**Background**
A survey operator's own workshop builds and repairs the drones that its crews fly over pipelines and farmland. The crews work from forest clearings and field edges, with no strip to land on, and their multirotors run out of charge before a line is finished. They need a small, electric, 3D-printed fixed-wing drone that takes off and lands vertically.

**Goals**
- Take off vertically, change to flight on the wing, and change back to land.
- Hold its heading in hover in a side wind of 6 m/s.
- Carry a 200 g payload that can be changed without moving the battery.
- Fly for half an hour in cruise on one charge.
- Hovering with the payload, every lifting rotor can give at least 1.5 times the thrust it is giving, also near the end of the charge.
- Let one person change the battery without tools.
- Let a crew replace a broken wing end or tail in the field with hand tools.

**Constraints**
- Sixty aircraft a year.
- Span at most 1.5 m and length at most 1.2 m, probes included.
- Taken apart for the van, no more than 0.9 m wide.
- At most 3 kg ready to fly, without payload.
- Outdoor use in dry weather, from -20 to 40 °C.
- It stands by itself on flat ground, with every propeller clear of the ground.
- The crews' chargers and leads are for 22.2 V lithium-ion packs with XT90 connectors.
- It takes the operator's 19 x 19 mm forward camera, and control boards with M3 holes on a 30.5 mm square.

**Design reasoning**

**1. The weight that everything must lift**

I budget 2,165 g without payload. The parts add up to about 2,440 g and the cables to 145 g, so I size for 2,585 g, or 2,785 g with payload: 27.3 N.

- Hover: the balance with payload lies 48 mm behind the wing's root leading edge. The front rotors are 127 mm ahead of that edge and the rear ones 328 mm behind it. Each front rotor carries 27.3 x 280/455/2 = 8.4 N.
- Cruise: I take a 3 g pull-up, 82 N, and control loads at 20 m/s.
- Side wind: fins and keels show about 0.033 m² to the side. At 6 m/s and a drag coefficient of 1.2 that is 0.9 N at 0.54 m, or about 0.5 N m of yaw.

**2. Two rotors tilt, two only lift, one pushes**

A tail-sitter needs the fewest motors, but it would have to stand on its tail in wind. Four fixed lift rotors and a pusher avoid the tilt joints, but must yaw by propeller torque. At 0.22 N m for 13.9 N, even one diagonal pair carrying everything gives only 27.3 x 0.22/13.9 = 0.43 N m.

So the front rotors tilt through 105°. Set 15° either side of upright, they give 2 x 8.4 x sin 15° x 0.181 = 0.79 N m. In cruise they pull, and the rear rotors stop. The pusher adds forward thrust in transition without taking lift from the front pair.

All five motors drive 7 x 6 inch propellers. The pusher's axis is only 48 mm above the ground and its blades reach 89 mm, so they fold aft when it stops.

**3. Booms that carry both rotors and tail**

A single central tail boom would stand in the pusher's way, and the rear rotors would still need arms. Two booms, 181 mm out, carry rear rotors and tail together. Seen from above, the rear discs clear the trailing edge by 14 mm.

Each boom is a square carbon tube, 10 x 10 x 1 mm, which can't turn in its socket. At full thrust it bends by 13.9 x 79 = 1,100 N mm where it leaves the saddle; over 98 mm³ that is 11 MPa.

**4. A thin wing on carbon spars**

The wing has 0.26 m² and a span of 1,296 mm. At a lift coefficient of 1.2 it carries the loaded aircraft from √(2 x 27.3/(1.225 x 0.26 x 1.2)) = 12 m/s.

Its panels have 0.8 mm nylon skins with ribs and frames; the spars take the bending. At 3 g, one wing's 34 N acts 0.31 m outside the inner end of the main spar's sleeve in the pod. That is 10.5 N m on a 10 mm tube of 56 mm³, or 190 MPa; even woven carbon in epoxy bears about 500.

The outer wings come off at a seam 362 mm out. Their smaller spars telescope 95 mm into the main ones, and two M2 screws a side keep them on. The spar stubs leave the body 800 mm wide.

Nylon shrinks in the cold and carbon hardly does: 400 mm x 40 K x 0.0001/K = 1.6 mm. The long spars have 2.5 mm of room at each end.

**5. The tilt head**

A servo in the pod would need a long rod past the wing, so it lies in the arm, 35 mm behind the pivot. Equal 11 mm cranks and a ball link turn the cradle 1:1, so the servo's torque reaches it at every angle.

The thrust line passes through the pivot. If oblique flow shifts the thrust by a fifth of the propeller's radius, the cradle needs 13.9 x 0.018 = 0.25 N m; the servo is rated at 0.4 and peaks at 0.6. At both ends of travel the crank's lever falls to 11 x cos 52.5° = 6.7 mm, so a stalled servo loads the link with 90 N.

Two flanged 3 x 8 x 4 ball bearings carry the cradle. The axle clamps their inner rings on a steel spacer, so tightening the nut doesn't squeeze the nylon.

Where the arm enters the wing, it bends by 13.9 x 126 = 1,750 N mm. Its square carbon core alone would take that at 18 MPa.

**6. Ailerons and elevator**

At 20 m/s and a hinge coefficient of 0.4, an aileron needs about 0.08 N m and the elevator 0.03. Their drives are rated at 0.12 and 0.15. The surfaces turn on 3 mm carbon pins in bores reamed to 3.07 mm, which keeps play small.

**7. Battery, current and access**

Twelve 18650 cells, six in series, hold 133 Wh. With 80% used and 18 Wh spent on 1.5 minutes of hover, 89 Wh remain. At an estimated 7 A in cruise, 155 W, that lasts 34 minutes.

Five motors at 30 A and 15.7 V take 2,355 W, or 106 A at the pack's nominal voltage and up to 120 A from a low one. The plug is rated at 90 A, so the flight controller eases the throttles from there.

Battery and payload have separate bays and straps on one tray. Magnets hold the front of the hatch above them, and a sprung bolt holds its rear. Control boards stand on a second tray that slides out through the same opening.

Front and rear motor leads run through wing, arms and booms. They unplug under the rear hatch; the outer wings' leads unplug at the seam. The front motors' wires pass the pivot in a slack loop.

**8. How the pieces are made**

Sixty sets don't justify moulds for dozens of different shells, and moulds couldn't leave the closed frames inside. Nylon powder printing needs no supports there. It asks for openings that let the powder out, and for pieces short enough for the printer: the longest is an aileron of 237 mm.

Making:
- PA12 powder: shells, hatches, wing and tail pieces, arms, cradles, motor mounts and the avionics tray. Wing panels stand on a rib, with their spar bores upright.
- Drilled or reamed after printing: bearing seats, pivot bores and control hinges.
- PETG filament: battery tray, hatch catches and control horns, which lie flat.
- FR4: the power board. Stainless wire: the hatch spring.
- Bought: carbon tubes, motors, propellers, servos, links, bearings, electronics and fasteners.

Assembly:
1. Melt in the inserts, glue the pod's three lengths, and slide the long spars through.
2. Fit both trays, then nose and pusher.
3. Glue inner panels, saddles, arm roots and mid panels, drawing the leads through.
4. Build the outer wings, slide them on and screw them fast.
5. Build the tilt heads and bolt the arms in.
6. Glue in the booms and clamp on the rear motors.
7. Slide the tail onto both booms, and screw it fast.
8. Fit the battery and check throws while all propellers are still off: with them on, a motor that starts by mistake would swing its blades at whoever checks. Unplug it, screw down the rear hatch, whose catches lie only about 110 mm from the rear rotors' discs, and build up the battery hatch. Then fit the propellers and check balance. The battery is plugged in again only to fly, with the motors disarmed at the radio, and only its hatch is then left to close: seen from above, the upright front rotors' discs pass about 30 mm from its sides.

**9. Check against the brief**

- Vertical take-off and transition: to be tested.
- Heading in a 6 m/s side wind: to be tested; 0.79 N m stands against about 0.5.
- 200 g payload, changed without moving the battery: met; the battery's leads pass over it, so they are unplugged first.
- Half an hour in cruise: to be tested; 34 minutes by estimate.
- Thrust reserve of 1.5: 13.9/8.4 = 1.65 at the front rotors, but only about 1.5 in 40 °C air, which is 8% thinner; the thrust on a low battery is to be tested, and if it falls short, the front motors or propellers must change.
- Battery change without tools: met; bolt, straps and plug all open by hand.
- Field repair: met for the outer wings, which have two screws each. The tail has one screw through each boom, but the elevator's lead unplugs inside the tail's left end piece, so changing the tail in the field is to be tested, once the slack that frees its plug is worked out.
- Sixty a year: not shown; no piece needs a mould, but the hours to print and assemble more than one aircraft a week must be worked out.
- Span and length: met, 1,296 and 1,009 mm of 1,500 and 1,200.
- Width in the van: met, 800 mm of 900.
- Mass: met at 2,585 g of 3,000, but 19% over my budget.
- -20 to 40 °C: spar room is met; battery and electronics are to be tested.
- Standing clear: met on belly and both skids, with the balance between them and the front rotors parked upright; whether the servos hold them there without power is to be tested, and if they don't, each cradle needs a parking latch. Parked level, a blade would dip 2 mm below the ground.
- Pack voltage, plug, camera and board holes: met, with 22.2 V, XT90, a 19.2 mm camera seat and M3 inserts on a 30.5 mm square.

Weak spots: motors and servos are unsealed, so rain grounds the aircraft. The tilt servos have no brake. Whoever plugs in the battery and shuts its hatch has their hands near the front propellers, and only the disarmed speed controllers keep these still. That hazard stays open: the supply needs an arming plug within reach from outside the discs, and the model has none yet. Without payload the balance lies 58 mm back, only 3 mm ahead of the aft limit marked under the wing; an aircraft that balances further back needs ballast in its nose.

design.py (build123d, millimetres) builds the pieces and their assembly, and ends with product, the parts list, where each made piece names the folder of its shop programs. Its other words: bodies: what moves as one, the first standing still; joins: how the copies of a body hold; joints: a tree, each at 0 in the pose drawn; stops: copies that meet at the end of a range; loops: pins that close a linkage; springs: their two ends; cables: drawn only; order: each copy with the way it comes from, and how far; show: about six seconds of the product at work; yearly: how many are made in a year; spec: the ratings, loads, sizes and flows of such a product; drives: what moves each axis; tools: tool points with their payload; balances: it walks, flies, swims or balances. Part 1 of 4:

FILE: design.py
"""Printed twin-boom VTOL drone: two tilting rotors, two lift rotors and a pusher.

The airframe is drawn about its datum: x forward from the wing's root leading edge, y to the left wing,
z up from the root trailing edge. Motors, servos and small fittings are drawn about their own axes.
"""
import math
from functools import cache

from build123d import *


# ---------------------------------------------------------------- outer shape
BELLY, NOSE_UP = 66, 0.75        # height and angle of the datum as it stands on its belly and both skids
SKIN = 0.8
POD_WALL, HATCH_WALL = 0.8, 0.9
EDGE = 0.9                       # thickness of the trailing edges

# wing stations: y, leading edge x, trailing edge x, their heights, thickness and camber as shares of the chord
WING_ROOT = (103, 0, -228, 13, 0, 0.11, 0.03)
WING_END = (527, -24, -213, 12.5, 5, 0.11, 0.03)
WING_TIP = [WING_END, (545, -27, -212.5, 12.5, 5.5, 0.11, 0.03), (565, -33, -212, 12.5, 7, 0.108, 0.03),
            (585, -43, -212, 12.5, 10, 0.104, 0.029), (603, -57, -212.5, 13, 13.5, 0.098, 0.027),
            (620, -79, -213, 14, 18, 0.09, 0.024)]
WING_CAP = [WING_TIP[-1], (629, -95, -212.5, 15.5, 21, 0.082, 0.02), (637, -113, -208, 17.5, 23.5, 0.072, 0.016),
            (643, -131, -201, 20, 25, 0.06, 0.01), (648, -153, -189, 23, 26, 0.055, 0.005)]
BOOM_Y, SADDLE_HALF = 181, 15.5
PANEL_Y, AILERON_Y = 362, 289    # seam between mid and outer panel; inner end of the aileron
SADDLE_X = -68                   # seam between arm root and saddle

# pod stations: x, half width, top, bottom, height of the widest line, fullness above and below it
POD = [(-258, 16.5, 2.5, -30.5, -14, 2.0, 2.0), (-232, 22, 10.5, -37, -14, 2.2, 2.1), (-190, 31, 18, -45, -15, 2.5, 2.3),
       (-140, 41, 24, -52, -16, 2.8, 2.5), (-57, 55, 30.5, -61, -18, 3.0, 2.7), (17, 60.5, 33.5, -65, -18, 2.8, 2.7),
       (75, 61.5, 33.5, -65, -18, 2.7, 2.7), (132, 59.5, 32.5, -61, -16, 2.6, 2.7), (188, 54, 27, -52, -13, 2.5, 2.6),
       (231, 46, 20, -41.5, -11, 2.4, 2.5), (256, 38, 14.5, -34.5, -10, 2.3, 2.3), (275, 28, 8, -27.5, -10, 2.2, 2.1),
       (286, 19, 3, -22.5, -10, 2.0, 2.0), (291, 12, -1, -19, -10, 2.0, 2.0)]
POD_STATIONS = [-258, -232, -202, -170, -135, -100, -60, -20, 20, 60, 98, 132, 162, 188, 210, 229, 245, 258, 269, 278, 285, 291]
# where the root fairing runs out on the pod: x and z from the leading edge aft, above and below the wing
FAIRING_TOP = [(42, 4), (33, 15), (12, 23), (-30, 27.5), (-85, 26), (-160, 19), (-215, 9), (-256, -6)]
FAIRING_LOW = [(42, 4), (36, -8), (15, -20), (-30, -28), (-85, -29), (-160, -25), (-215, -20), (-256, -9)]

ARM_Z, BOOM_Z = 19, 11           # heights of the arm's and the boom's centre lines
# hump over the boom: x, half width at its foot, half width and height of its ridge
HUMP = [(-86, 6, 1.5, 25), (-98, 19, 3, 26.6), (-118, 28, 4, 26), (-145, 31, 5, 24.6), (-175, 27, 6, 22.8),
        (-200, 19, 6.5, 21.2), (-221, 14.5, 6.8, 19.8)]
# nacelle of the arm root: x, half width, top, bottom
NACELLE = [(-66, 5, 26, 5), (-52, 9, 28.6, 3.4), (-35, 12.5, 31.4, 2.2), (-17, 14.6, 33.6, 2.4), (1, 15, 34, 4)]

TAIL = (0, -516, -620, BOOM_Z, BOOM_Z, 0.10, 0)
# fin stations: z, leading edge x, trailing edge x, thickness as a share of the chord
FIN_FOOT, FIN_ROOT, FIN_TOP = (14, -519, -621, 0.085), (33, -530, -626, 0.085), (136, -593, -652, 0.085)
FIN_CAP = [FIN_TOP, (140, -598, -653, 0.082), (143, -608, -653.5, 0.075), (145, -624, -653, 0.07)]
KEEL_ROOT, KEEL_END = (8, -519, -619, 0.085), (-44, -544, -616, 0.1)
SKID = [KEEL_END, (-49, -546, -618, 0.11), (-54, -550, -618, 0.115), (-58, -556, -612, 0.12)]
# tail socket: x, half width, fullness
SPINDLE = [(-499, 6.7, 6), (-514, 7.8, 3.5), (-545, 8, 3), (-575, 7.8, 2.4), (-603, 7, 2), (-625, 5.2, 2), (-640, 3, 2), (-650, 0.8, 2)]


def through(rows, x):
    """The row at x on smooth curves through the given rows."""
    k = max(i for i in range(len(rows) - 1) if i == 0 or (x - rows[i][0]) * (rows[1][0] - rows[0][0]) >= 0)

    def slope(i, j):
        a, b, c = rows[max(i - 1, 0)], rows[i], rows[min(i + 1, len(rows) - 1)]
        if a is b or b is c:
            return (c[j] - a[j]) / (c[0] - a[0])
        before, after = b[0] - a[0], c[0] - b[0]
        return ((b[j] - a[j]) / before * after + (c[j] - b[j]) / after * before) / (before + after)

    h = rows[k + 1][0] - rows[k][0]
    t = (x - rows[k][0]) / h
    return [(1 + 2 * t) * (1 - t) ** 2 * rows[k][j] + t * (1 - t) ** 2 * h * slope(k, j)
            + t * t * (3 - 2 * t) * rows[k + 1][j] + t * t * (t - 1) * h * slope(k + 1, j) for j in range(len(rows[0]))]


def between(a, b, where):
    """The station at `where` on straight lines through stations a and b."""
    return tuple(p + (q - p) * (where - a[0]) / (b[0] - a[0]) for p, q in zip(a, b))


def wing_at(y):
    return between(WING_ROOT, WING_END, y)


def foil_point(station, u, side, wall=0):
    """A point of a NACA four-digit section, u squared along its chord, above (1) or below (-1), `wall` under the skin."""
    y, nose, tail, nose_z, tail_z, thick, camber = station

    def outer(v):
        s, chord = v * v, nose - tail
        half = 5 * thick * chord * (0.2969 * v - 0.126 * s - 0.3516 * s ** 2 + 0.2843 * s ** 3 - 0.1036 * s ** 4) + EDGE / 2 * s
        return Vector(nose - s * chord, y, nose_z + (tail_z - nose_z) * s + camber * chord * 4 * s * (1 - s) * (1.2 - 0.4 * s) + side * half)

    along = (outer(u + 0.001) - outer(u - 0.001)).normalized()
    return outer(u) + Vector(-along.Z, 0, along.X) * wall * side


def foil_z(station, x, side):
    return foil_point(station, math.sqrt((station[1] - x) / (station[1] - station[2])), side).Z


def wing_z(x, y, side):
    return foil_z(wing_at(y), x, side)


def foil_points(station, side, wall=0, count=9):
    """Points from nose to tail; a room starts where its two sides part, and ends where it is 0.8 high."""
    high = lambda u: foil_point(station, u, 1, wall).Z - foil_point(station, u, -1, wall).Z
    first, last = 0, 1
    while wall and high(first + 0.002) < 0:
        first += 0.002
    while wall and high(last) < 0.8:
        last -= 0.002
    nose = (foil_point(station, first, 1, wall) + foil_point(station, first, -1, wall)) / 2
    return [nose, *(foil_point(station, first + (last - first) * k / (count - 1), side, wall) for k in range(1, count))]


def two_curves(upper, lower):
    curves = [Edge.make_spline(points, parameters=list(range(len(points)))) for points in (upper, lower)]
    return Wire([*curves, Edge.make_line(upper[-1], lower[-1])])


def foil(station, wall=0):
    return two_curves(foil_points(station, 1, wall), foil_points(station, -1, wall))


def foil_loft(stations, wall=0):
    return Solid.make_loft([foil(s, wall) for s in stations], ruled=len(stations) == 2)


def wing(y0, y1, wall=0):
    return foil_loft([wing_at(y0), wing_at(y1)], wall)


def tailplane(y0, y1, wall=0):
    return foil_loft([(y0, *TAIL[1:]), (y1, *TAIL[1:])], wall)


def upright(stations, wall=0, y=0):
    """A fin through stations (z, nose, tail, thickness), standing in the plane y."""
    return Pos(0, y, 0) * Rot(90, 0, 0) * foil_loft([(z, nose, tail, 0, 0, thick, 0) for z, nose, tail, thick in stations], wall)


def pod_at(x, wall=0):
    """The pod's station at x, `wall` under its skin."""
    row, a, b = through(POD, x), through(POD, x - 0.5), through(POD, x + 0.5)
    return [x, *(row[j] + way * wall * math.hypot(1, b[j] - a[j]) for j, way in ((1, -1), (2, -1), (3, 1))), *row[4:]]


def pod_y(x, z, wall=0):
    _, half, top, bottom, mid, above, below = pod_at(x, wall)
    high, n = (top - mid, above) if z > mid else (mid - bottom, below)
    return half * max(1 - (abs(z - mid) / high) ** n, 0) ** (1 / n)


def pod_z(x, y, side, wall=0):
    _, half, top, bottom, mid, above, below = pod_at(x, wall)
    high, n = (top - mid, above) if side > 0 else (bottom - mid, below)
    return mid + high * (1 - (abs(y) / half) ** n) ** (1 / n)


def oval(x, half, top, bottom, mid, above=2, below=2, y=0):
    """A section across x, as a left and a right curve; fullness 2 is an ellipse."""
    points = []
    for k in range(11):
        across, rise = math.sin(k * math.pi / 10), math.cos(k * math.pi / 10)
        high, n = (top - mid, above) if rise > 0 else (mid - bottom, below)
        reach = (abs(across) ** n + abs(rise) ** n) ** (-1 / n)
        points.append((half * across * reach, mid + high * rise * reach))
    lead = half * math.pi / 10
    return Wire([Edge.make_spline([(x, y + side * a, z) for a, z in points], [(0, side * lead, 0), (0, -side * lead, 0)],
                                  parameters=list(range(11)), scale=False) for side in (1, -1)])


@cache
def pod(wall=0):
    """The pod's body, or the room `wall` under its skin, which stops short of both ends."""
    stations = [x for x in POD_STATIONS if wall <= 0 or x < 284 - 4 * (wall - 1)]
    return Solid.make_loft([oval(*pod_at(x + (3 if wall > 0 and x == stations[0] else 0), wall)) for x in stations])


@cache
def fairing(wall=0):
    """Both wing roots: each point of the root section sweeps inward and flares out into the pod's side."""
    root, rings = wing_at(WING_ROOT[0] - (1.2 if wall else 0)), {}
    for side, ends in ((1, FAIRING_TOP), (-1, FAIRING_LOW)):
        ends = [(k / (len(ends) - 1), *p) for k, p in enumerate(ends)]
        for k, a in enumerate(foil_points(root, side, wall)):
            _, x, z = through(ends, k / 8)
            x, z = x + wall * (k / 2 - 1) + (3 * (k / 8) ** 2 if wall else 0), z - side * wall * min(k, 1) * (k < 8)
            b = Vector(x, pod_y(x, z, wall + 0.7), z)
            corner = Vector(a.X + 1 - k / 4, max(pod_y(a.X, a.Z, wall), b.Y + 2), a.Z)
            for step in range(6):
                t = step / 5
                rings.setdefault(step, {1: [], -1: []})[side].append(a * (1 - t) ** 2 + corner * 2 * t * (1 - t) + b * t * t)
    left = [two_curves(ring[1], ring[-1]) for ring in rings.values()]
    right = [wire.mirror(Plane.XZ) for wire in left]
    faces = [*Shell.make_loft(left).faces(), *Shell.make_loft(right).faces(), Face(left[0]), Face(right[0]),
             *Shell.make_loft([left[-1], right[-1]], ruled=True).faces()]
    return Solid(Shell(faces)).fix()


@cache
def hump(wall=0):
    """The ridge over the boom's socket, with flanks that run out into the wing's upper skin; or the room `wall` under it."""
    sections = []
    for x, foot, ridge, top in HUMP[1:-1] if wall else HUMP:
        ridge, top = ridge - wall, top - wall
        low = [wing_z(x, BOOM_Y + side * foot, 1) - 1 - 1.2 * wall for side in (-1, 1)]
        flanks = [Edge.make_bezier((x, BOOM_Y + side * foot, z), (x, BOOM_Y + side * (ridge + 2), z + 1.4),
                                   (x, BOOM_Y + side * (ridge + 2), top), (x, BOOM_Y + side * ridge / 2, top))
                  for side, z in zip((-1, 1), low)]
        sections.append(Wire([flanks[0], Edge.make_line(flanks[0] @ 1, flanks[1] @ 1), flanks[1], Edge.make_line(flanks[1] @ 0, flanks[0] @ 0)]))
    return Solid.make_loft(sections)


@cache
def humped_wing():
    """The wing from its root to the outer panel, with the hump."""
    return wing(WING_ROOT[0], PANEL_Y) + hump()


def nacelle(wall=0):
    return Solid.make_loft([oval(x, half - wall, top - wall, bottom + wall, (top + bottom) / 2, y=BOOM_Y) for x, half, top, bottom in NACELLE])


def spindle():
    rows = [through(SPINDLE, SPINDLE[0][0] + (SPINDLE[-1][0] - SPINDLE[0][0]) * k / 12) for k in range(13)]
    return Solid.make_loft([oval(x, half, BOOM_Z + half, BOOM_Z - half, BOOM_Z, n, n, BOOM_Y) for x, half, n in rows])


@cache
def centre_body(wall=0):
    return pod(wall) + fairing(wall)


# ---------------------------------------------------------------- plain features
CUT, KEEP = Mode.SUBTRACT, Mode.INTERSECT
FAR = 700                        # beyond every piece
UP, DOWN, FORE, AFT, LEFT, RIGHT = (Vector(v) for v in ((0, 0, 1), (0, 0, -1), (1, 0, 0), (-1, 0, 0), (0, 1, 0), (0, -1, 0)))


def block(x=(-FAR, FAR), y=(-FAR, FAR), z=(-FAR, FAR)):
    return Solid.make_box(*(max(r) - min(r) for r in (x, y, z)), Plane((min(x), min(y), min(z))))


def about(middle, width):
    return middle - width / 2, middle + width / 2


def rod(start, end, d, d_end=None):
    way = Vector(end) - Vector(start)
    if d_end is None:
        return Solid.make_cylinder(d / 2, way.length, Plane(start, z_dir=way))
    return Solid.make_cone(d / 2, d_end / 2, way.length, Plane(start, z_dir=way))


def bore(mouth, way, d, depth, lead_in=0):
    """A hole from its mouth along `way`, with a chamfer at the mouth."""
    mouth = Vector(mouth)
    hole = rod(mouth, mouth + way * depth, d)
    return hole + rod(mouth, mouth + way * lead_in, d + 2 * lead_in, d) if lead_in else hole


def prism(points, way):
    return Solid.extrude(Face(Wire.make_polygon(points)), way)


def square_bore(x, y, z, side, way, depth):
    """The socket of a square tube along x, with a lead-in."""
    ring = lambda at, w: Wire.make_polygon([(at, y + a * w / 2, z + b * w / 2) for a, b in ((1, 1), (-1, 1), (-1, -1), (1, -1))])
    return Solid.make_loft([ring(x, side + 0.8), ring(x + way * 0.4, side), ring(x + way * depth, side)], ruled=True)


def right_hand(left):
    with BuildPart() as piece:
        add(left.mirror(Plane.XZ))
    return piece.part


# ---------------------------------------------------------------- wing
PUSH, SLIDE = 0.2, 0.3           # play of printed seats that are glued, and that slide or turn
SEAM = 0.3                       # gap round hatches, covers and locks
RIB, FRAME, SLEEVE = 0.9, 3, 8   # end ribs, depth of the frames under the skin, length of the spar sleeves
RIGID_WALL = 1                   # saddles and arm roots
POWDER_HOLE = 4.4                # lets the powder out of a hollow
MAIN_SPAR, REAR_SPAR = (-46, 15, 10), (-138, 12.5, 8)   # x, z, diameter
SPAR_WALL, SPAR_END, OUTER_SPAR = 1, 400, (305, 545)    # the outer spars telescope in them
END_ROOM = 2.5                   # beyond a spar's free end: in the cold the nylon shrinks and the carbon doesn't
MID_BAY, REAR_BAY = (-56, -130), (-146, -178)   # windows in the ribs, between and behind the spars
OUTER_FRAMES, TIP_WEB = (405, 446, 482), -95    # y of the outer panel's frames, x of the tip's web
STRINGER_X = -71                 # stiffens the mid panel's skins where the wing is gripped
CABLE_WINDOW = (20, (8, 24.5))   # between saddle and arm root: width, bottom and top
BOOM, BOOM_WALL = 10, 1          # square carbon tube 10 x 10 x 1
BOOM_X = (-165, -545)
SADDLE_END, BOOM_SOCKET = -249, BOOM + PUSH + 2 * 1.6
SADDLE_TAIL = [(-212, 21, 20, 3), (-224, 20, 19.4, 1.6), (SADDLE_END, BOOM_SOCKET, 17.7, 4.3)]     # x, width below, top, bottom
SADDLE_DUCT = [(-100, 8), (-100, 24.2), (-142, 23.3), (BOOM_X[0], 21.6), (BOOM_X[0], 8)]           # leads the cables over the spar
SADDLE_POCKET = [(-176, 5), (-176, 21), (-221, 18.2), (-221, 3.6)]     # between the boom's two seats
TIP_KEY = ((-105, -145), 4, 18.3, 6.2)          # x from and to, length, z, height
CAP_SETBACK = 1.2                # of the tip cap's hollow, which keeps the wall behind its swept edge
AILERON_DRAIN = -175             # x of the holes that let the powder out
SHROUD_X, HINGE_X = -155.5, -160
HINGE_PIN, HINGE_SEAT, HINGE_GAP, END_GAP, LUG = 3, 10.5, 0.8, 0.6, 3      # carbon hinge pins
HINGE_REACH = 8.5                # of the aileron pin's free end into its seat in the mid panel
HINGE_PLAY, HINGE_BUSH = 0.07, 6  # the bores that carry a control surface are reamed: their play and length
HORN_Y, HORN_THICK, HORN_SLOT = 410, 2, (-163, -169)
ROD_Z, HORN_BORE = -6, 2.1       # ball links and horns
COVER = [(-60, 373), (-60, 481), (-76, 497), (-110, 497), (-126, 481), (-126, 373)]
COVER_Z, COVER_THICK = 4.1, 1.2
COVER_SCREWS = [(-64, 377), (-64, 417), (-64, 458), (-77, 492), (-109, 492), (-122, 458), (-122, 417), (-122, 377)]
# wing locks: side of the wing, x from and to, x of the screw, height of the seat
TOP_LOCK, LOW_LOCK = (1, -38, -64, -59, 21.5), (-1, -122, -145, -127, 7.2)
LOCK_WIDE, LOCK_TONGUE, LOCK_GRIP = 9.5, 8, 1.8
BALANCE_MARK = (-61, 124, 14)
ARM_ROOT_X, SPIGOT = NACELLE[-1][0], (18, 20, 15)       # spigot of the arm: length, width, height
ARM_BOLT = (-9, 7, 28.5, 11.2)   # x, distance from the middle, seat of the head, top of the insert

# heat-set inserts M2 x 4 and M3 x 5 and their screws: hole and depth of the insert, clearance hole, room for the head
M2_HOLE, M2_DEEP, M2_CLEAR, M2_HEAD = 3, 4, 2.4, 4.6
M3_HOLE, M3_DEEP, M3_CLEAR, M3_HEAD = 4, 5, 3.4, 6.3
PILOT = 1.7                      # for 2.2 tapping screws

# seat of a standard micro servo 23 x 12, about its output shaft, from the underside of its lugs
SERVO_X, SERVO_WIDE, SERVO_Z = (-6, 17), 12, (-16, 6)
SERVO_LUGS, SERVO_HOLES, SERVO_LUG = (-10.5, 21.5), (-8.3, 19.3), 2
SERVO_HORN = (11, 13)
CRANK = 11                       # radius of the short horns
AILERON_SERVO = (-103, 393.5, 10.3)   # the shaft points outboard, the case lies ahead of it


def hinge_at(y, play=0.0):
    """The aileron's hinge point at y, and the radius of its nose."""
    top, bottom = wing_z(HINGE_X, y, 1), wing_z(HINGE_X, y, -1)
    return Vector(HINGE_X, y, (top + bottom) / 2), (top - bottom) / 2 - 0.15 + play


def hinge_line(y):
    (a, _), (b, _) = hinge_at(AILERON_Y), hinge_at(WING_END[0])
    return a + (b - a) * ((y - a.Y) / (b.Y - a.Y))


def hinge_way():
    return (hinge_line(WING_END[0]) - hinge_line(AILERON_Y)).normalized()


def hinge_cone(y0, y1, play):
    """The aileron's nose, grown by `play`, between two rib planes."""
    return rod(hinge_line(y0 - 1), hinge_line(y1 + 1), *(2 * hinge_at(y, play)[1] for y in (y0 - 1, y1 + 1))) & block(y=(y0, y1))


def pin_bore(y0, y1, play):
    return rod(hinge_line(y0), hinge_line(y1), HINGE_PIN + play)


def spar_rod(spar, y0, y1, more):
    x, z, d = spar
    return rod((x, y0, z), (x, y1, z), d + more)


def bay(stations, front, back, inset=FRAME):
    """A window through ribs and frames; a positive `front` counts from the leading edge."""
    wires = []
    for station in stations:
        x0 = station[1] - front if front > 0 else front
        xs = [x0 + (back - x0) * k / 3 for k in range(4)]
        upper, lower = ([Vector(x, station[0], foil_z(station, x, side) - side * inset) for x in xs] for side in (1, -1))
        wires.append(Wire([Edge.make_spline(upper, parameters=[0, 1, 2, 3]), Edge.make_line(upper[-1], lower[-1]),
                           Edge.make_spline(lower[::-1], parameters=[0, 1, 2, 3]), Edge.make_line(lower[0], upper[0])]))
    return Solid.make_loft(wires, ruled=True)


def wing_bays(y0, y1, tail=True):
    ends = [wing_at(y0), wing_at(y1)]
    spans = [(8, MAIN_SPAR[0] + 7.5), MID_BAY] + [REAR_BAY] * tail
    return [bay(ends, *span) for span in spans]


def diagonals(y0, y1, count, front=5, back=-235):
    # zigzag frames that stiffen the skin
    step = (y1 - y0) / count
    ends = [((front, back)[k % 2], y0 + step * (k + 0.15), (back, front)[k % 2], y0 + step * (k + 0.85)) for k in range(count)]
    return [prism([(xa, ya, -20), (xb, yb, -20), (xb, yb + SKIN + 0.1, -20), (xa, ya + SKIN + 0.1, -20)], (0, 0, 70)) for xa, ya, xb, yb in ends]


def spar_seats(y0, y1, spars=(MAIN_SPAR, REAR_SPAR), web=MAIN_SPAR):
    """The shear web, and a sleeve for each spar behind both end ribs."""
    sleeves = [spar_rod(spar, *span, SLIDE + 2 * SKIN) for spar in spars for span in ((y0, y0 + SLEEVE), (y1 - SLEEVE, y1))]
    return [block(about(web[0], SKIN), (y0, y1)), *sleeves]


def spar_bores(y0, y1, spars=(MAIN_SPAR, REAR_SPAR), less=0):
    return [bore((x, y0, z), LEFT, d - less + SLIDE, y1 - y0, 0.4) for x, z, d in spars]


def less(body, tools):
    with BuildPart() as room:
        add(body)
        for tool in tools:
            add(tool, mode=CUT)
    return room.part


def cove(y0, y1, wall=0):
    return hinge_cone(y0, y1, HINGE_GAP + wall) + block((SHROUD_X + wall, -FAR), (y0, y1))


def lock_room(lock, y0, y1, grow=0):
    """What a lock's head takes of the wing, from its seat out through the skin."""
    side, x0, x1, _, seat = lock
    return block((x0 + grow, x1 - grow), (y0, y1), (seat, seat + side * 20))


def lock_tongue(lock, play=0):
    side, x0, x1, _, seat = lock
    return block((x0 - 4 + play, x1 + 3 - play), (PANEL_Y, PANEL_Y + LOCK_TONGUE + play), (seat, seat + side * (1.6 + play)))


def cable_window():
    wide, high = CABLE_WINDOW
    return block(about(SADDLE_X, 4), about(BOOM_Y, wide), high)


@cache
def make_inner_panel_left():
    y0, y1 = WING_ROOT[0], BOOM_Y - SADDLE_HALF
    mark_x, mark_y, mark_d = BALANCE_MARK
    with BuildPart() as piece:
        add(humped_wing())
        add(block(y=(0, y1)), mode=KEEP)
        add(less(wing(y0 + RIB, y1 - RIB, SKIN), spar_seats(y0, y1) + diagonals(y0, y1, 1)), mode=CUT)
        add(wing_bays(y0 - 1, y1 + 1), mode=CUT)
        add(spar_bores(y0, y1), mode=CUT)
        with BuildSketch(Plane((mark_x, mark_y, wing_z(mark_x, mark_y, -1) + 0.4))):   # raised ring: the aft limit of the balance
            Circle(mark_d / 2)
            Circle(mark_d / 2 - 1.2, mode=CUT)
        extrude(amount=-1.6)
    return piece.part


@cache
def make_arm_root_left():
    y0, y1 = about(BOOM_Y, 2 * SADDLE_HALF)
    long, wide, high = SPIGOT
    bolt_x, bolt_y, seat, _ = ARM_BOLT
    solid = [block((ARM_ROOT_X - long - 2, FAR)), block((-FAR, SADDLE_X + RIGID_WALL)), spar_rod(MAIN_SPAR, y0, y1, SLIDE + 2)]
    with BuildPart() as piece:
        add(wing(y0, y1))
        add(nacelle())
        add(block((SADDLE_X, FAR)), mode=KEEP)
        add(less(wing(y0 + RIB, y1 - RIB, RIGID_WALL) + nacelle(RIGID_WALL + 0.2), solid), mode=CUT)
        add(cable_window(), mode=CUT)
        add(block((ARM_ROOT_X - long - 3, 0), about(BOOM_Y, 8.5), about(ARM_Z, 8.5)), mode=CUT)
        with BuildSketch(Plane((ARM_ROOT_X, BOOM_Y, ARM_Z), x_dir=LEFT, z_dir=FORE)):
            RectangleRounded(wide + PUSH, high + PUSH, 3)
        extrude(amount=-long - 0.5, mode=CUT)
        for side in (1, -1):
            at = Vector(bolt_x, BOOM_Y + side * bolt_y, 0)
            add([bore(at, UP, M3_HOLE, ARM_Z), bore(at, UP, M3_CLEAR, seat), bore(at + UP * seat, UP, M3_HEAD, 10)], mode=CUT)
        add(spar_bores(y0, y1, [MAIN_SPAR]), mode=CUT)
    return piece.part


@cache
def make_saddle_left():
    y0, y1 = about(BOOM_Y, 2 * SADDLE_HALF)
    with BuildPart() as horn:            # the socket's tapering end behind the trailing edge
        for x, wide, top, bottom in SADDLE_TAIL:
            with BuildSketch(Plane((x, BOOM_Y, 0), x_dir=LEFT, z_dir=FORE)):
                Polygon((wide / 2, bottom), (BOOM_SOCKET / 2, top), (-BOOM_SOCKET / 2, top), (-wide / 2, bottom), align=None)
        loft(ruled=True)
    duct = prism([(x, BOOM_Y - 4.2, z) for x, z in SADDLE_DUCT], LEFT * 8.4)
    flanks = hump(RIGID_WALL) & block(y=(y0 + RIB + 0.1, y1 - RIB - 0.1))
    solid = [block((SADDLE_X - RIGID_WALL, FAR)), block((BOOM_X[0], -FAR), about(BOOM_Y, BOOM_SOCKET)), spar_rod(REAR_SPAR, y0, y1, SLIDE + 1.8)]
    with BuildPart() as piece:
        add(humped_wing())
        add(horn.part)
        add(block((-FAR, SADDLE_X), (y0, y1)), mode=KEEP)
        add(less(wing(y0 + RIB, y1 - RIB, RIGID_WALL) + duct + flanks, solid), mode=CUT)
        add(bay([wing_at(y0 - 1), wing_at(y1 + 1)], SADDLE_X - 5, MID_BAY[1]), mode=CUT)
        add(cable_window(), mode=CUT)
        add(square_bore(SADDLE_END, BOOM_Y, BOOM_Z, BOOM + PUSH, 1, BOOM_X[0] - SADDLE_END), mode=CUT)
        add(prism([(x, BOOM_Y - 4.2, z) for x, z in SADDLE_POCKET], LEFT * 8.4), mode=CUT)
        add(spar_bores(y0, y1, [REAR_SPAR]), mode=CUT)
    return piece.part


@cache
def make_mid_panel_left():
    y0, y1 = BOOM_Y + SADDLE_HALF, PANEL_Y
    locks = (TOP_LOCK, LOW_LOCK)
    solid = [cove(AILERON_Y - RIB, y1 + 2, SKIN), pin_bore(AILERON_Y - 12, AILERON_Y, 3.4)]
    stringer = block(about(STRINGER_X, SKIN), (y0, y1))
    for side, x0, x1, screw, seat in locks:
        solid.append(block((x0 + 1.2, x1 - 1.2), (y1 - LOCK_WIDE - 1.4, y1 + 2), (seat - side * 1.2, seat + side * 20)))
        solid.append(block(about(screw, 7), (y1 - LOCK_WIDE / 2 - 3.5, y1 + 2), (seat - side * 5.5, seat)))
    with BuildPart() as piece:
        add(humped_wing())
        add(block(y=(y0, FAR)), mode=KEEP)
        add(less(wing(y0 + RIB, y1 - RIB, SKIN), [*spar_seats(y0, y1), *diagonals(y0, y1, 2), stringer, *solid]), mode=CUT)
        for window in wing_bays(y0 - 1, y1 + 1, tail=False):
            add(less(window, solid[2:]), mode=CUT)
        add(wing_bays(y0 - 1, AILERON_Y - 14)[2], mode=CUT)
        add(cove(AILERON_Y, y1 + 1), mode=CUT)
        add(bore(hinge_line(AILERON_Y + 0.1), -hinge_way(), HINGE_PIN + PUSH, HINGE_SEAT + 0.5, 0.5), mode=CUT)
        add(spar_bores(y0, y1), mode=CUT)
        for lock in locks:
            add(lock_room(lock, y1 - LOCK_WIDE - SEAM, y1 + 1, SEAM), mode=CUT)
            add(bore((lock[3], y1 - LOCK_WIDE / 2, lock[4]), DOWN * lock[0], M2_HOLE, M2_DEEP + 2), mode=CUT)
    return piece.part


def cover_outline(grow):
    with BuildSketch() as outline:
        Polygon(*COVER, align=None)
        offset(amount=grow, kind=Kind.INTERSECTION)
    return outline.sketch.face()


def cover_prism(grow, z0, z1):
    return Solid.extrude(Pos(0, 0, z0) * cover_outline(grow), (0, 0, z1 - z0))


@cache
def make_outer_panel_left():
    y0, y1 = PANEL_Y, WING_END[0]
    seat = COVER_Z + COVER_THICK
    solid = [cover_prism(2, 0, seat + 1.2) + [rod((x, y, 0), (x, y, seat + M2_DEEP + 1), 6.4) for x, y in COVER_SCREWS]]
    for side, x0, x1, _, z in (TOP_LOCK, LOW_LOCK):      # pockets of the locks' tongues
        solid.append(block((x0 - 2.6, x1 + 1.6), (y0 - 2, y0 + LOCK_TONGUE + 1.2), (z - side * 1.2, z + side * 20)))
    spars = spar_seats(y0, y1) + [spar_rod(spar, SPAR_END - SLEEVE, SPAR_END + SLEEVE, SLIDE + 2 * SKIN) for spar in (MAIN_SPAR, REAR_SPAR)]
    frames = [block(y=about(y, SKIN)) for y in OUTER_FRAMES]
    with BuildPart() as piece:
        add(wing(y0, y1))
        add(less(wing(y0 + RIB, y1 - RIB, SKIN), [*spars, *frames, cove(y0 - 2, y1 + 2, SKIN), *solid]), mode=CUT)
        for window in wing_bays(y0 - 1, y1 + 1, tail=False):
            add(less(window, solid), mode=CUT)
        add(cove(y0 - 1, y1 + 1), mode=CUT)
        with BuildSketch(Plane(hinge_line(y0), x_dir=FORE, z_dir=LEFT)):      # middle hinge lug
            with Locations((3, 0)):
                SlotOverall(12, 6)
        extrude(amount=LUG)
        add(pin_bore(y0 - 1, y0 + LUG + 1, HINGE_PLAY), mode=CUT)
        add(cover_prism(SEAM, 0, seat), mode=CUT)
        add(less(cover_prism(-2.5, 0, seat + 3), [rod((x, y, 0), (x, y, 20), 6.8) for x, y in COVER_SCREWS]), mode=CUT)
        add([bore((x, y, seat), UP, M2_HOLE, M2_DEEP + 1.5) for x, y in COVER_SCREWS], mode=CUT)
        add([lock_tongue(lock, PUSH) for lock in (TOP_LOCK, LOW_LOCK)], mode=CUT)
        add(spar_bores(y0, SPAR_END + END_ROOM), mode=CUT)
        add([spar_rod(spar, SPAR_END, y1, PUSH - 2 * SPAR_WALL) for spar in (MAIN_SPAR, REAR_SPAR)], mode=CUT)
    return piece.part


def tip_key(play):
    """The tongue that sets the cap on the tip panel."""
    y, ((x0, x1), long, z, high) = WING_CAP[0][0], TIP_KEY
    return block((x0 + play, x1 - play), (y - long - play, y + 0.5), about(z, high + 2 * play))


@cache
def make_tip_panel_left():
    y0, y1 = WING_TIP[0][0], WING_TIP[-1][0]
    ends = OUTER_SPAR[1] + 0.5
    inside = [(y, nose - (y - y0) / 60, *rest) for y, nose, *rest in WING_TIP]      # keeps the wall behind the swept edge
    solid = [block(y=(y0 - 1, y0 + RIB)), block(y=(y1 - RIB, y1 + 1)), block(about(TIP_WEB, SKIN), (y0 + 14, y1 - 14)), pin_bore(y0, y0 + 12, 3.4)]
    solid += [spar_rod(spar, y0, ends + 1, PUSH - 2 * SPAR_WALL + 2) for spar in (MAIN_SPAR, REAR_SPAR)]
    solid += [block(about(spar[0], SKIN), (y0, ends)) for spar in (MAIN_SPAR, REAR_SPAR)]
    with BuildPart() as piece:
        add(foil_loft(WING_TIP))
        add(less(foil_loft(inside, SKIN), solid), mode=CUT)
        add(wing_bays(y0 - 1, y0 + RIB + 0.5)[1], mode=CUT)
        add(tip_key(0.1), mode=CUT)
        add(spar_bores(y0, ends, less=2 * SPAR_WALL + SLIDE - PUSH), mode=CUT)
        add(pin_bore(y0 - 1, y0 + HINGE_SEAT, PUSH), mode=CUT)
    return piece.part


@cache
def make_tip_cap_left():
    y, ((x0, x1), long, z, _) = WING_CAP[0][0], TIP_KEY
    inside = [(at, nose - CAP_SETBACK, *rest) for at, nose, *rest in WING_CAP[:3]]
    with BuildPart() as piece:
        add(foil_loft(WING_CAP))
        add(less(foil_loft(inside, SKIN + 0.3), [block(y=(y - 1, y + RIB))]), mode=CUT)
        add(tip_key(0))
        add(block((x0 - 3, x1 + 3), (y - long - 1, y + RIB + 1), about(z, POWDER_HOLE)), mode=CUT)
    return piece.part


@cache
def make_aileron_left():
    y0, y1 = AILERON_Y + END_GAP, WING_END[0] - END_GAP
    notch = (PANEL_Y - END_GAP, PANEL_Y + LUG + END_GAP)
    solid = [block((HINGE_X - 5, FAR), (notch[0] - 3, notch[1] + 3)), block((HORN_SLOT[1] - 1.5, FAR), about(HORN_Y, HORN_THICK + 3)),
             pin_bore(y0, y0 + HINGE_BUSH, 2.6), pin_bore(y1 - HINGE_BUSH, y1, 2.6)]
    room = (wing(y0 + RIB, y1 - RIB, SKIN) & block((-FAR, HINGE_X - 1))) + hinge_cone(y0 + RIB, y1 - RIB, -SKIN - 0.1)
    with BuildPart() as piece:
        add(wing(y0, y1))
        add(block((-FAR, HINGE_X)), mode=KEEP)
        add(hinge_cone(y0, y1, 0))
        add(less(room, solid), mode=CUT)
        add(block((HINGE_X - 3.8, FAR), notch), mode=CUT)
        add(pin_bore(y0 - 1, y1 + 1, HINGE_PLAY), mode=CUT)
        add(pin_bore(y0 + HINGE_BUSH + 1, y1 - HINGE_BUSH - 1, SLIDE), mode=CUT)
        add(block(about(sum(HORN_SLOT) / 2, HORN_SLOT[0] - HORN_SLOT[1] + PUSH), about(HORN_Y, HORN_THICK + PUSH)), mode=CUT)
        add([bore((AILERON_DRAIN, y - 2, hinge_line(y).Z - 1.7), LEFT, 5, 4) for y in (y0, y1)], mode=CUT)
    return piece.part


def make_lock(lock):
    side, _, _, screw, seat = lock
    y0 = PANEL_Y - LOCK_WIDE
    with BuildPart() as piece:
        add(wing(y0, PANEL_Y))
        add(lock_room(lock, y0 - 1, PANEL_Y + 1), mode=KEEP)
        add(lock_tongue(lock))
        at = Vector(screw, PANEL_Y - LOCK_WIDE / 2, seat)
        add([bore(at, UP * side, M2_CLEAR, 10), bore(at + UP * side * LOCK_GRIP, UP * side, M2_HEAD, 10)], mode=CUT)
    return piece.part


@cache
def make_top_lock_left():
    return make_lock(TOP_LOCK)


@cache
def make_low_lock_left():
    return make_lock(LOW_LOCK)


@cache
def make_wing_cover_left():
    x, y, z = AILERON_SERVO
    with BuildPart() as piece:
        with BuildSketch(Plane.XY.offset(COVER_Z)):
            Polygon(*COVER, align=None)
            with Locations(*COVER_SCREWS):
                Circle(M2_CLEAR / 2, mode=CUT)
        extrude(amount=COVER_THICK, dir=UP)
        for hole, edge, end in zip(SERVO_HOLES, SERVO_X, SERVO_LUGS):        # posts for the servo's lugs
            way = math.copysign(1, end)
            add(block((x + edge + way * 0.15, x + end + way), (y - 7, y), (COVER_Z + 1, z + 4.5)))
            add(bore((x + hole, y, z), RIGHT, PILOT, 7), mode=CUT)
        add(block((x + SERVO_X[0] - 0.15, x + SERVO_X[1] + 0.15), (y + SERVO_Z[0] - 0.2, y + SERVO_HORN[0])), mode=CUT)
        add(block((x + SERVO_LUGS[0] - 0.2, x + SERVO_LUGS[1] + 0.2), (y, y + SERVO_LUG + 0.2)), mode=CUT)
        add(block(about(x, 23), (y + SERVO_HORN[0] - 1, y + SERVO_HORN[1] + 1.5)), mode=CUT)      # slot for the servo's arm
    return piece.part


def make_aileron_horn():
    # lies in XY about the ball's screw, with y up the aileron
    front, back = (x - HINGE_X for x in HORN_SLOT)
    under, top = (wing_z(HORN_SLOT[side < 0], HORN_Y, -side) - ROD_Z - 0.1 for side in (1, -1))
    with BuildPart() as piece:
        with BuildSketch():
            Polygon((front, top), (back, top), (back, under - 0.1), (back - 3, under - 0.2), (back - 3, under - 2),
                    (-2, -2), (2.6, 1), (front, under - 1), align=None)
            Circle(3)
            Circle(HORN_BORE / 2, mode=CUT)
        extrude(amount=HORN_THICK / 2, both=True)
    return piece.part


# ---------------------------------------------------------------- pod
POD_SEAMS = (POD[0][0], -57, 90, 231, POD[-1][0])
POD_FRAME, FRAME_WIDE = 1, 7     # glue frames at the seams
GRIP_STRINGER = (-18, 1.2, 5)    # along both sides where the pod is carried: z, thickness, depth
DECK_RIBS = ((-20, 0, 20), 1, 4)        # under the deck between the hatches: y, thickness, depth
LEDGE_TOP, LEDGE_LOW, LEDGE = 1, 2.1, 3   # ledges under the hatches, from the skin
PEG, PEG_Z, PEG_SLOT = 3, -26, 1            # pegs that set the pod's lengths on each other
SPAR_SLEEVES = (45, 62)          # y where the sleeves of the main and the rear spar begin
# the battery hatch seen from the side, and half of the rear hatch seen from above
HATCH_SIDE = [(15, 25), (17, 18), (24, 10), (42, 1), (75, -4), (150, -3), (215, 1), (241, 6), (252, 13)]
HATCH_SEAM, HATCH_RIB, HATCH_PEG, HATCH_PEG_Y = 73, 1.4, 2.4, 25
HATCH_PEG_Z = pod_z(HATCH_SEAM, HATCH_PEG_Y, 1, 3.8)
REAR_HATCH = [(-59, 32), (-61, 39), (-69, 48), (-88, 53), (-112, 49.5), (-140, 42), (-192, 26), (-221, 13), (-231, 0)]
REAR_HATCH_SEAM = -141
INLET = (90, 130, 10, 6)         # flush air inlet: mouth, point, half width, depth
OUTLET = (-217, -242, 8)         # air outlet in the belly: from, to, half width
# herringbone ribs on the belly: start on the keel, middle, end
BELLY_RIBS = [(200, (135, 22), (100, 50)), (137, (56, 23), (6, 50)), (45, (-25, 18), (-78, 48)),
              (-58, (-115, 17), (-155, 34)), (-135, (-180, 7), (-212, 18))]
BEAD, BEAD_HIGH, KEEL_BEAD = 1.2, 1, (-213, 266)
# fine beads on the deck: the crest, which runs from the inlet and forks toward the nose, and the frame round the hatch's knob
CREST, LATCH_FRAME, DECK_BEAD = [(185, 0), (240, 10), (276, 5)], [(62, 7.5), (48, 7.5)], 0.4
NAIL_NOTCH = (-226, 12, 7)       # under the rear hatch's tail: x of its front wall, width, height of its floor
MAGNET_D, MAGNET_H = 6, 3
FRONT_MAGNETS, REAR_MAGNETS = (226.5, 31, 7), (-68, 28, 21)    # x, y and height of the faces that meet
CATCH_THICK, CATCH_PAD, CATCH_OFFSET = 2.1, 13, 3
CATCH = (-192, 31, 14)           # screw and seat of the rear hatch's catches
TRAY_Z, TRAY_THICK = -34, 2      # trays and all that stands on them
BATTERY_POSTS = [(x, y) for x in (104, 196) for y in (26, -26)]
AVIONICS_POSTS = [(x, y) for x in (48, -126) for y in (23, -23)]
BATTERY, BATTERY_EDGE, BATTERY_X = (112, 70, 38), 9, 165.5   # twelve 18650 cells lie across the pod, six long and two high
BATTERY_TRAY, BATTERY_RAIL = (56, 225), (31, 4, 3)           # x from and to; its rails clear the screws' heads: y, width, height
BATTERY_Z = TRAY_Z + TRAY_THICK + BATTERY_RAIL[2]
CHOCK, CHOCK_PLAY = 3, 0.5       # at both ends of the battery: thickness at the top, and play in all
STRAPS, STRAP_WIDE, STRAP_NOTCH = (140, 178), 16, 2          # the straps lie in notches in the tray's edges
PAYLOAD_X, PAYLOAD_LIP = 82, (2, 10)                         # a payload is strapped between the rear chocks and a lip: its thickness, height
STACK, STACK_HIGH = 30.5, 6      # flight-stack hole square 30.5 x 30.5, M3
POWER_X, ESC_X, CONTROLLER_X, PUSHER_ESC_X = 17, -34, -91, -136
AVIONICS_TRAY, TRAY_RAIL, TRAY_RIB = (-152, 54), 8.6, (2, 4.4)  # x from and to; width of its rails; width and height of their ribs
AIRSPEED = (114, -45)            # x and y of the airspeed sensor
SHELF, SHELF_LONG = (-178, -5), 16      # x and z of the radio receiver's shelf
NOSE_WINDOW = (-13, 76, 22)      # hoses and the camera's lead pass the bulkhead here: z, width, height
NOSE_BOLT, NOSE_WELL = (235, 19, 5.5), (255, 281)       # seat, y, z; the wider length of the screw's well
CHIN_SCREW = (236, 18, -34)
CAMERA, CAMERA_X, CAMERA_Z, LENS = 19, (262, 279), -10, 14     # micro camera seat 19 x 19
PITOT_Y, PITOT_Z, PITOT_X, PITOT_D = -20, -3, (256, 266, 294, 355), 4
PUSHER_Z, PUSHER_X = POD[0][4], -273
MOUNT_FACE, MOUNT_SCREW_X, MOUNT_SEAT = 32.4, -250, 16.5
MOUNT_SPIGOT, MOUNT_DEEP = 27, 14           # the mount's spigot in the pod
LEAD_WINDOW = (225, 8, 7)                   # the motor's leads loop in through the mount's wall: angle, width, start
MOTOR_CIRCLE, MOTOR_GRIP = 19, 4            # standard motor base: four M3 on a 19 circle; plate under their heads
BOLT_X, BOLT_Z, BOLT_WIDE, BOLT_HIGH, BOLT_TRAVEL = (15.6, 42), 28.3, 7, 5, 7  # the hatch's bolt reaches 2.4 under the ledge
BOLT_RAMP = (3, 4)               # length and height of its lead-in, steep enough to slide when the hatch is pushed shut
KNOB_X, KNOB, KNOB_STEM = 24, (11, 7, 2.2), (4, 3)
SPRING_D, SPRING_WIRE, SPRING_FITTED, SPRING_FREE = 4.6, 0.5, 17, 23   # 3.4 N as fitted


def hatch_side(grow=0):
    with BuildSketch(Plane.XZ) as outline:
        with BuildLine():
            edge = Spline(*HATCH_SIDE)
            Polyline(edge @ 1, (HATCH_SIDE[-1][0], 60), (HATCH_SIDE[0][0], 60), edge @ 0)
        make_face()
        if grow:
            offset(amount=grow)
    return Solid.extrude(Pos(0, -80, 0) * outline.sketch.face(), (0, 160, 0))


def rear_hatch_plan(grow=0):
    with BuildSketch(Plane.XY.offset(2)) as outline:
        with BuildLine():
            edge = Spline(*REAR_HATCH, *((x, -y) for x, y in REAR_HATCH[-2::-1]))
            Line(edge @ 1, edge @ 0)
        make_face()
        if grow:
            offset(amount=grow)
    return Solid.extrude(outline.sketch.face(), (0, 0, 40))


@cache
def belly_ribs():
    arcs = [Edge.make_three_point_arc((start, side * 0.2), (xm, side * ym), (xe, side * ye))
            for start, (xm, ym), (xe, ye) in BELLY_RIBS for side in (1, -1)]
    with BuildPart() as ribs:
        with BuildSketch(Plane.XY.offset(-29)):
            for arc in arcs:
                SlotArc(arc, BEAD)
            with Locations((sum(KEEL_BEAD) / 2, 0)):
                Rectangle(KEEL_BEAD[1] - KEEL_BEAD[0], 2.4)
        extrude(amount=45, dir=DOWN)
    return ribs.part


def deck_beads(*lines):
    """Beads along lines through points seen from above, on both sides of the centre line."""
    with BuildSketch(Plane.XY.offset(2)) as plan:
        for line in lines:
            for a, b in zip(line, line[1:]):
                SlotCenterPoint((Vector(a) + Vector(b)) / 2, b, BEAD)
        mirror(about=Plane.XZ)
    return less(pod(-DECK_BEAD) & Solid.extrude(plan.sketch.face(), UP * 40), [pod(DECK_BEAD)])


@cache
def crest():
    return deck_beads([(INLET[1] + 2, 0), *CREST])


def tray_posts(posts):
    return [rod((x, y, -FAR), (x, y, TRAY_Z), 8) for x, y in posts]


def hollow_pod(x0, x1, solid=(), ledges=()):
    """A length of the pod's skin: `solid` stays whole inside it, `ledges` stay as a second layer."""
    span, near = block((x0, x1)), block((x0 - 4, x1 + 4))
    ribs = belly_ribs() & near
    with BuildPart() as shell:
        add(centre_body() & near)
        add(pod(-BEAD_HIGH) & (belly_ribs() & block((x0 - 2, x1 + 2))))
        add(less(centre_body(POD_WALL) & block((x0 - 5, x1 + 5)), [ribs, *ledges, *solid]), mode=CUT)
        add(less(centre_body(LEDGE_LOW) & block((x0 - 6, x1 + 6)), solid), mode=CUT)
        add(span, mode=KEEP)
    return shell.part


def frames(*seams):
    """Rings on both sides of each seam."""
    return [less(block(about(x, 2 * POD_FRAME), (-120, 120), (-80, 60)), [pod(FRAME_WIDE)]) for x in seams]


def peg_pair(x, y, z, d, long, holes):
    """Two pegs that point aft from a seam, or their holes: a round one on the left and a slot on the right."""
    with BuildSketch(Plane((x + 0.5, 0, z), x_dir=LEFT, z_dir=FORE)) as section:
        with Locations((y, 0)):
            Circle((d + PUSH * holes) / 2)
        with Locations((-y, 0)):
            if holes:
                SlotOverall(d + PUSH + PEG_SLOT, d + PUSH)
            else:
                Circle(d / 2)
    return [Solid.extrude(face, AFT * (long + 0.5)) for face in section.sketch.faces()]


def pegs(x, holes=False):
    return peg_pair(x, pod_y(x, PEG_Z, FRAME_WIDE / 2 + 0.5), PEG_Z, PEG, 4, holes)


def battery_hatch_opening():
    return [less(hatch_side(SEAM), [centre_body(LEDGE_TOP)]), hatch_side(-LEDGE)]


def magnet_pockets(magnets, way):
    x, y, z = magnets
    return [bore((x, side * y, z), way, MAGNET_D + PUSH, MAGNET_H) for side in (1, -1)]


def catch_pads(top=CATCH[2], play=0):
    x, y, _ = CATCH
    return [rod((x, side * (y - CATCH_OFFSET), 3), (x, side * (y - CATCH_OFFSET), top), CATCH_PAD + play) for side in (1, -1)]


def mount_ways():
    return [Vector(0, math.cos(a), math.sin(a)) for a in (math.radians(45 + 90 * k) for k in range(4))]

def make_pod_rear():
    x0, x1 = POD_SEAMS[:2]
    root = WING_ROOT[0]
    posts = AVIONICS_POSTS[2:]
    mx, my, mz = REAR_MAGNETS
    notch_x, notch_wide, notch_z = NAIL_NOTCH
    notch_pad = block((x0, notch_x + 1), about(0, notch_wide + 2), (notch_z - 1, FAR))
    solid = [*frames(x1), block((-FAR, x0 + MOUNT_DEEP + 1)), *tray_posts(posts), notch_pad,
             block(about(SHELF[0], SHELF_LONG), (-45, 45), (SHELF[1] - 1, SHELF[1])),
             spar_rod(REAR_SPAR, SPAR_SLEEVES[1], root, SLIDE + 2), spar_rod(REAR_SPAR, -root, -SPAR_SLEEVES[1], SLIDE + 2)]
    with BuildPart() as piece:
        add(hollow_pod(x0, x1, solid, [rear_hatch_plan(2.5)]))
        add(catch_pads())
        add(less(rear_hatch_plan(SEAM), [centre_body(LEDGE_TOP)]), mode=CUT)
        add(less(rear_hatch_plan(-LEDGE), [notch_pad]), mode=CUT)
        add(block((x0, notch_x), about(0, notch_wide), (notch_z, FAR)), mode=CUT)
        add([less(pad & rear_hatch_plan(SEAM), [block(z=(-FAR, 5))]) for pad in catch_pads(20, 0.6)], mode=CUT)
        for side in (1, -1):
            add(block((mx - 4.5, x1), about(side * my, 9), (mz - MAGNET_H - 1.2, mz)))          # magnet shelves
            add(block((x1 - POD_FRAME, x1), about(side * my, 9), (mz - 1, mz + 5)))
            add(bore((CATCH[0], side * CATCH[1], CATCH[2]), DOWN, M2_HOLE, M2_DEEP + 2), mode=CUT)
            window = [bay([wing_at(root - 3), wing_at(root + 1)], *span) for span in ((x1 - 5, MID_BAY[1]), REAR_BAY)]
            add(window if side > 0 else [w.mirror(Plane.XZ) for w in window], mode=CUT)
        add(magnet_pockets(REAR_MAGNETS, DOWN), mode=CUT)
        add(spar_rod(REAR_SPAR, -FAR, FAR, SLIDE), mode=CUT)
        add([bore((x, y, TRAY_Z), DOWN, M3_HOLE, M3_DEEP + 1.5) for x, y in posts], mode=CUT)
        add(bore((x0, 0, PUSHER_Z), FORE, MOUNT_SPIGOT + PUSH, MOUNT_DEEP + 2, 0.5), mode=CUT)
        for way in mount_ways():
            at = Vector(MOUNT_SCREW_X, 0, PUSHER_Z)
            add([bore(at, way, M3_CLEAR, MOUNT_SEAT), bore(at + way * MOUNT_SEAT, way, M3_HEAD, 12)], mode=CUT)
        add(block(OUTLET[:2], about(0, 2 * OUTLET[2]), (-FAR, -26)), mode=CUT)
        add(pegs(x1, holes=True), mode=CUT)
    return piece.part


def make_pod_middle():
    x0, x1 = POD_SEAMS[1:3]
    root = WING_ROOT[0]
    posts = AVIONICS_POSTS[:2]
    z, thick, deep = GRIP_STRINGER
    solid = [*frames(x0, x1), *tray_posts(posts), less(block((x0, x1), (-70, 70), about(z - 0.1, thick)), [pod(deep)])]
    solid += [less(block((x0, HATCH_SIDE[0][0] - 1), about(y, DECK_RIBS[1]), (10, 60)), [pod(DECK_RIBS[2])]) for y in DECK_RIBS[0]]
    for side in (1, -1):
        span = side * SPAR_SLEEVES[0], side * root
        solid += [spar_rod(MAIN_SPAR, *span, SLIDE + 2), block(about(MAIN_SPAR[0], 1), span, (MAIN_SPAR[1], FAR))]
    with BuildPart() as piece:
        add(hollow_pod(x0, x1, solid, [hatch_side(LEDGE)]))
        add(battery_hatch_opening(), mode=CUT)
        add(spar_rod(MAIN_SPAR, -FAR, FAR, SLIDE), mode=CUT)
        window = wing_bays(root - 3, root + 1)[0]
        add([window, window.mirror(Plane.XZ)], mode=CUT)
        add([bore((x, y, TRAY_Z), DOWN, M3_HOLE, M3_DEEP + 1.5) for x, y in posts], mode=CUT)
        add(pegs(x0))
        add(pegs(x1, holes=True), mode=CUT)
    return piece.part


def make_pod_front():
    x0, x1 = POD_SEAMS[2:4]
    mx, my, mz = FRONT_MAGNETS
    _, bolt_y, bolt_z = NOSE_BOLT
    chin_x, chin_y, chin_z = CHIN_SCREW
    with BuildPart() as piece:
        add(hollow_pod(x0, x1, [*frames(x0), block((x1 - 1.5, x1 + 9)), *tray_posts(BATTERY_POSTS)], [hatch_side(LEDGE)]))
        add(battery_hatch_opening(), mode=CUT)
        for side in (1, -1):
            add(block((mx - 4.5, x1), (side * (my - 4.5), side * 60), (mz - MAGNET_H - 1.5, mz)) & pod(1.7))
            add(block((x1 - M3_DEEP - 1.5, x1), about(side * bolt_y, 8), (bolt_z - 6, bolt_z + 4)))
            add(bore((x1, side * bolt_y, bolt_z), AFT, M3_HOLE, M3_DEEP + 2), mode=CUT)
            add(block((x1 - 1, chin_x + 3.5), about(side * chin_y, 7), (chin_z + 2, chin_z + 7.5)))   # lugs for the chin screws
            add(bore((chin_x, side * chin_y, chin_z + 2), UP, PILOT, 6), mode=CUT)
        with BuildSketch(Plane((x1, 0, NOSE_WINDOW[0]), x_dir=LEFT, z_dir=FORE)):
            RectangleRounded(*NOSE_WINDOW[1:], 8)
        extrude(amount=-2, mode=CUT)
        add(magnet_pockets(FRONT_MAGNETS, DOWN), mode=CUT)
        add([bore((x, y, TRAY_Z), DOWN, M3_HOLE, M3_DEEP + 1) for x, y in BATTERY_POSTS], mode=CUT)
        add(pegs(x0))
    return piece.part


def make_nose():
    x0, x1 = POD_SEAMS[3:]
    seat, bolt_y, bolt_z = NOSE_BOLT
    chin_x, chin_y, chin_z = CHIN_SCREW
    pitot = lambda x: (x, PITOT_Y, PITOT_Z)
    solid = [block((CAMERA_X[1] - 10, FAR), about(0, CAMERA + 3), about(CAMERA_Z, CAMERA + 3)), rod(pitot(PITOT_X[1]), pitot(x1), 8)]
    solid += [block((x0 - 9, chin_x + 4), about(side * chin_y, 8), (-FAR, chin_z + 2)) for side in (1, -1)]
    with BuildPart() as piece:
        add(hollow_pod(x0, x1, solid, [hatch_side(LEDGE)]))
        add(battery_hatch_opening(), mode=CUT)
        add(crest() & block((HATCH_SIDE[-1][0] + 1, FAR)))
        add(rod(pitot(PITOT_X[1] + 6), pitot(PITOT_X[2]), 9, 7))
        for side in (1, -1):
            well = lambda x: (x, side * bolt_y, bolt_z)
            add(rod(well(x0), well(NOSE_WELL[0] + 1), M3_HEAD + 2) & pod(1.6))
            add(rod(well(NOSE_WELL[0]), well(NOSE_WELL[1]), M3_HEAD + 2.4) & pod(0.5))
            add([bore(well(x0), FORE, M3_CLEAR, 10), bore(well(seat), FORE, M3_HEAD, 60)], mode=CUT)
            add([bore((chin_x, side * chin_y, chin_z + 3), DOWN, M2_CLEAR, 10), bore((chin_x, side * chin_y, chin_z), DOWN, M2_HEAD, 10)], mode=CUT)
        add(block((CAMERA_X[0], CAMERA_X[1]), about(0, CAMERA + PUSH), about(CAMERA_Z, CAMERA + PUSH)), mode=CUT)
        add(bore((x1, 0, CAMERA_Z), AFT, LENS + 0.6, 15, 0.8), mode=CUT)
        add(bore(pitot(PITOT_X[1]), FORE, PITOT_D + PUSH, 40, 0.3), mode=CUT)
    return piece.part


def inlet_ramp(wall=0):
    mouth, point, half, deep = INLET
    tip = point + 5 * wall
    plan = prism([(mouth, half + wall, 0), (mouth, -half - wall, 0), (tip, -0.6 - wall, 0), (tip, 0.6 + wall, 0)], (0, 0, 60))
    floor = [(mouth - 1, pod_z(mouth, 0, 1) - deep - wall), (tip + 1, pod_z(tip, 0, 1) - 0.1 - wall), (tip + 1, 50), (mouth - 1, 50)]
    return plan & prism([(x, -20, z) for x, z in floor], (0, 40, 0))


def battery_hatch(x0, x1, solid):
    rib = less(block(about(HATCH_SEAM, 2 * HATCH_RIB), (-80, 80), (1, 60)), [pod(FRAME_WIDE)])      # bears a hand that pushes it shut
    with BuildPart() as piece:
        add(centre_body() & block((x0, x1)))
        add(hatch_side(), mode=KEEP)
        add(less(centre_body(HATCH_WALL) & block((x0 - 5, x1 + 5)), [rib, *solid]), mode=CUT)
    return piece.part


def hatch_pegs(holes=False):
    return peg_pair(HATCH_SEAM, HATCH_PEG_Y, HATCH_PEG_Z, HATCH_PEG, 3, holes)


def make_battery_hatch_front():
    mx, my, mz = FRONT_MAGNETS
    solid = [inlet_ramp(1), *(rod((mx, y, mz), (mx, y, 40), 9) for y in (my, -my))]
    with BuildPart() as piece:
        add(battery_hatch(HATCH_SEAM, FAR, solid))
        add(crest() & hatch_side(-0.5))
        add(inlet_ramp(), mode=CUT)
        add(magnet_pockets(FRONT_MAGNETS, UP), mode=CUT)
        add(hatch_pegs())
    return piece.part


def make_battery_hatch_rear():
    start, end = HATCH_SIDE[0][0] + LEDGE + 1, BOLT_X[1] + SPRING_FITTED
    long, wide = KNOB_STEM
    guide = block((start, end + 1.5), about(0, BOLT_WIDE + 3), (BOLT_Z - BOLT_HIGH / 2 - 1.4, 60))       # of bolt and spring
    with BuildPart() as piece:
        add(battery_hatch(0, HATCH_SEAM, [guide]))
        add(deck_beads([(start - LEDGE / 2, LATCH_FRAME[0][1]), LATCH_FRAME[0]], *([(x, y), (x, 0)] for x, y in LATCH_FRAME)))
        add(block((start - 1, end), about(0, BOLT_WIDE + SLIDE), about(BOLT_Z, BOLT_HIGH + SLIDE)), mode=CUT)
        add(block((KNOB_X - long / 2, KNOB_X + long / 2 + BOLT_TRAVEL), about(0, wide + 2 * SLIDE), (BOLT_Z, 60)), mode=CUT)
        add(hatch_pegs(holes=True), mode=CUT)
    return piece.part


def make_hatch_bolt():
    x0, x1 = BOLT_X
    low, top = about(BOLT_Z, BOLT_HIGH)
    with BuildPart() as piece:
        with BuildSketch(Plane.XZ):
            Polygon((x0, top), (x0, low + BOLT_RAMP[1]), (x0 + BOLT_RAMP[0], low), (x1, low), (x1, top), align=None)
        extrude(amount=BOLT_WIDE / 2, both=True)
        add(block(about(KNOB_X, KNOB_STEM[0] + PUSH), about(0, KNOB_STEM[1] + PUSH), (low + 1.2, top)), mode=CUT)
    return piece.part


def make_hatch_knob():
    low, skin = BOLT_Z - BOLT_HIGH / 2 + 1.2, pod_z(KNOB_X + BOLT_TRAVEL, 0, 1) + 0.4
    with BuildPart() as piece:
        with BuildSketch(Plane((KNOB_X, 0, skin))):
            SlotOverall(*KNOB[:2])
        extrude(amount=KNOB[2])
        chamfer(piece.edges().group_by(Axis.Z)[-1], 0.8)
        add(block(about(KNOB_X, KNOB_STEM[0]), about(0, KNOB_STEM[1]), (low, skin)))
    return piece.part


def make_hatch_spring():
    with BuildPart() as piece:
        with BuildSketch():
            Circle(SPRING_D / 2)
            Circle(SPRING_D / 2 - SPRING_WIRE, mode=CUT)
        extrude(amount=SPRING_FITTED)
    return piece.part


def rear_hatch(x0, x1, solid=(), pads=()):
    rib = block(about(REAR_HATCH_SEAM, 2 * POD_FRAME), (-30, 30), (19.5, 60))
    with BuildPart() as piece:
        add(centre_body() & block((x0, x1)))
        add(less(centre_body(POD_WALL) & block((x0 - 5, x1 + 5)), [rib, *solid]), mode=CUT)
        for pad in pads:
            add(pad)
        add(rear_hatch_plan(), mode=KEEP)
    return piece.part


def rear_hatch_key(play=0):
    return block((REAR_HATCH_SEAM + 0.5, REAR_HATCH_SEAM - 3), about(0, 16 + play), about(21.3, 1.4 + play))


def make_rear_hatch_front():
    mx, my, mz = REAR_MAGNETS
    with BuildPart() as piece:
        add(rear_hatch(REAR_HATCH_SEAM, POD_SEAMS[1], [rod((mx, y, mz), (mx, y, 40), 8.6) for y in (my, -my)]))
        add(magnet_pockets(REAR_MAGNETS, UP), mode=CUT)
        add(rear_hatch_key())
    return piece.part


def make_rear_hatch_back():
    with BuildPart() as piece:
        add(rear_hatch(POD_SEAMS[0] + 10, REAR_HATCH_SEAM, pads=[less(pad, [centre_body(0.6)]) for pad in catch_pads()]))
        add(rear_hatch_key(PUSH), mode=CUT)
    return piece.part
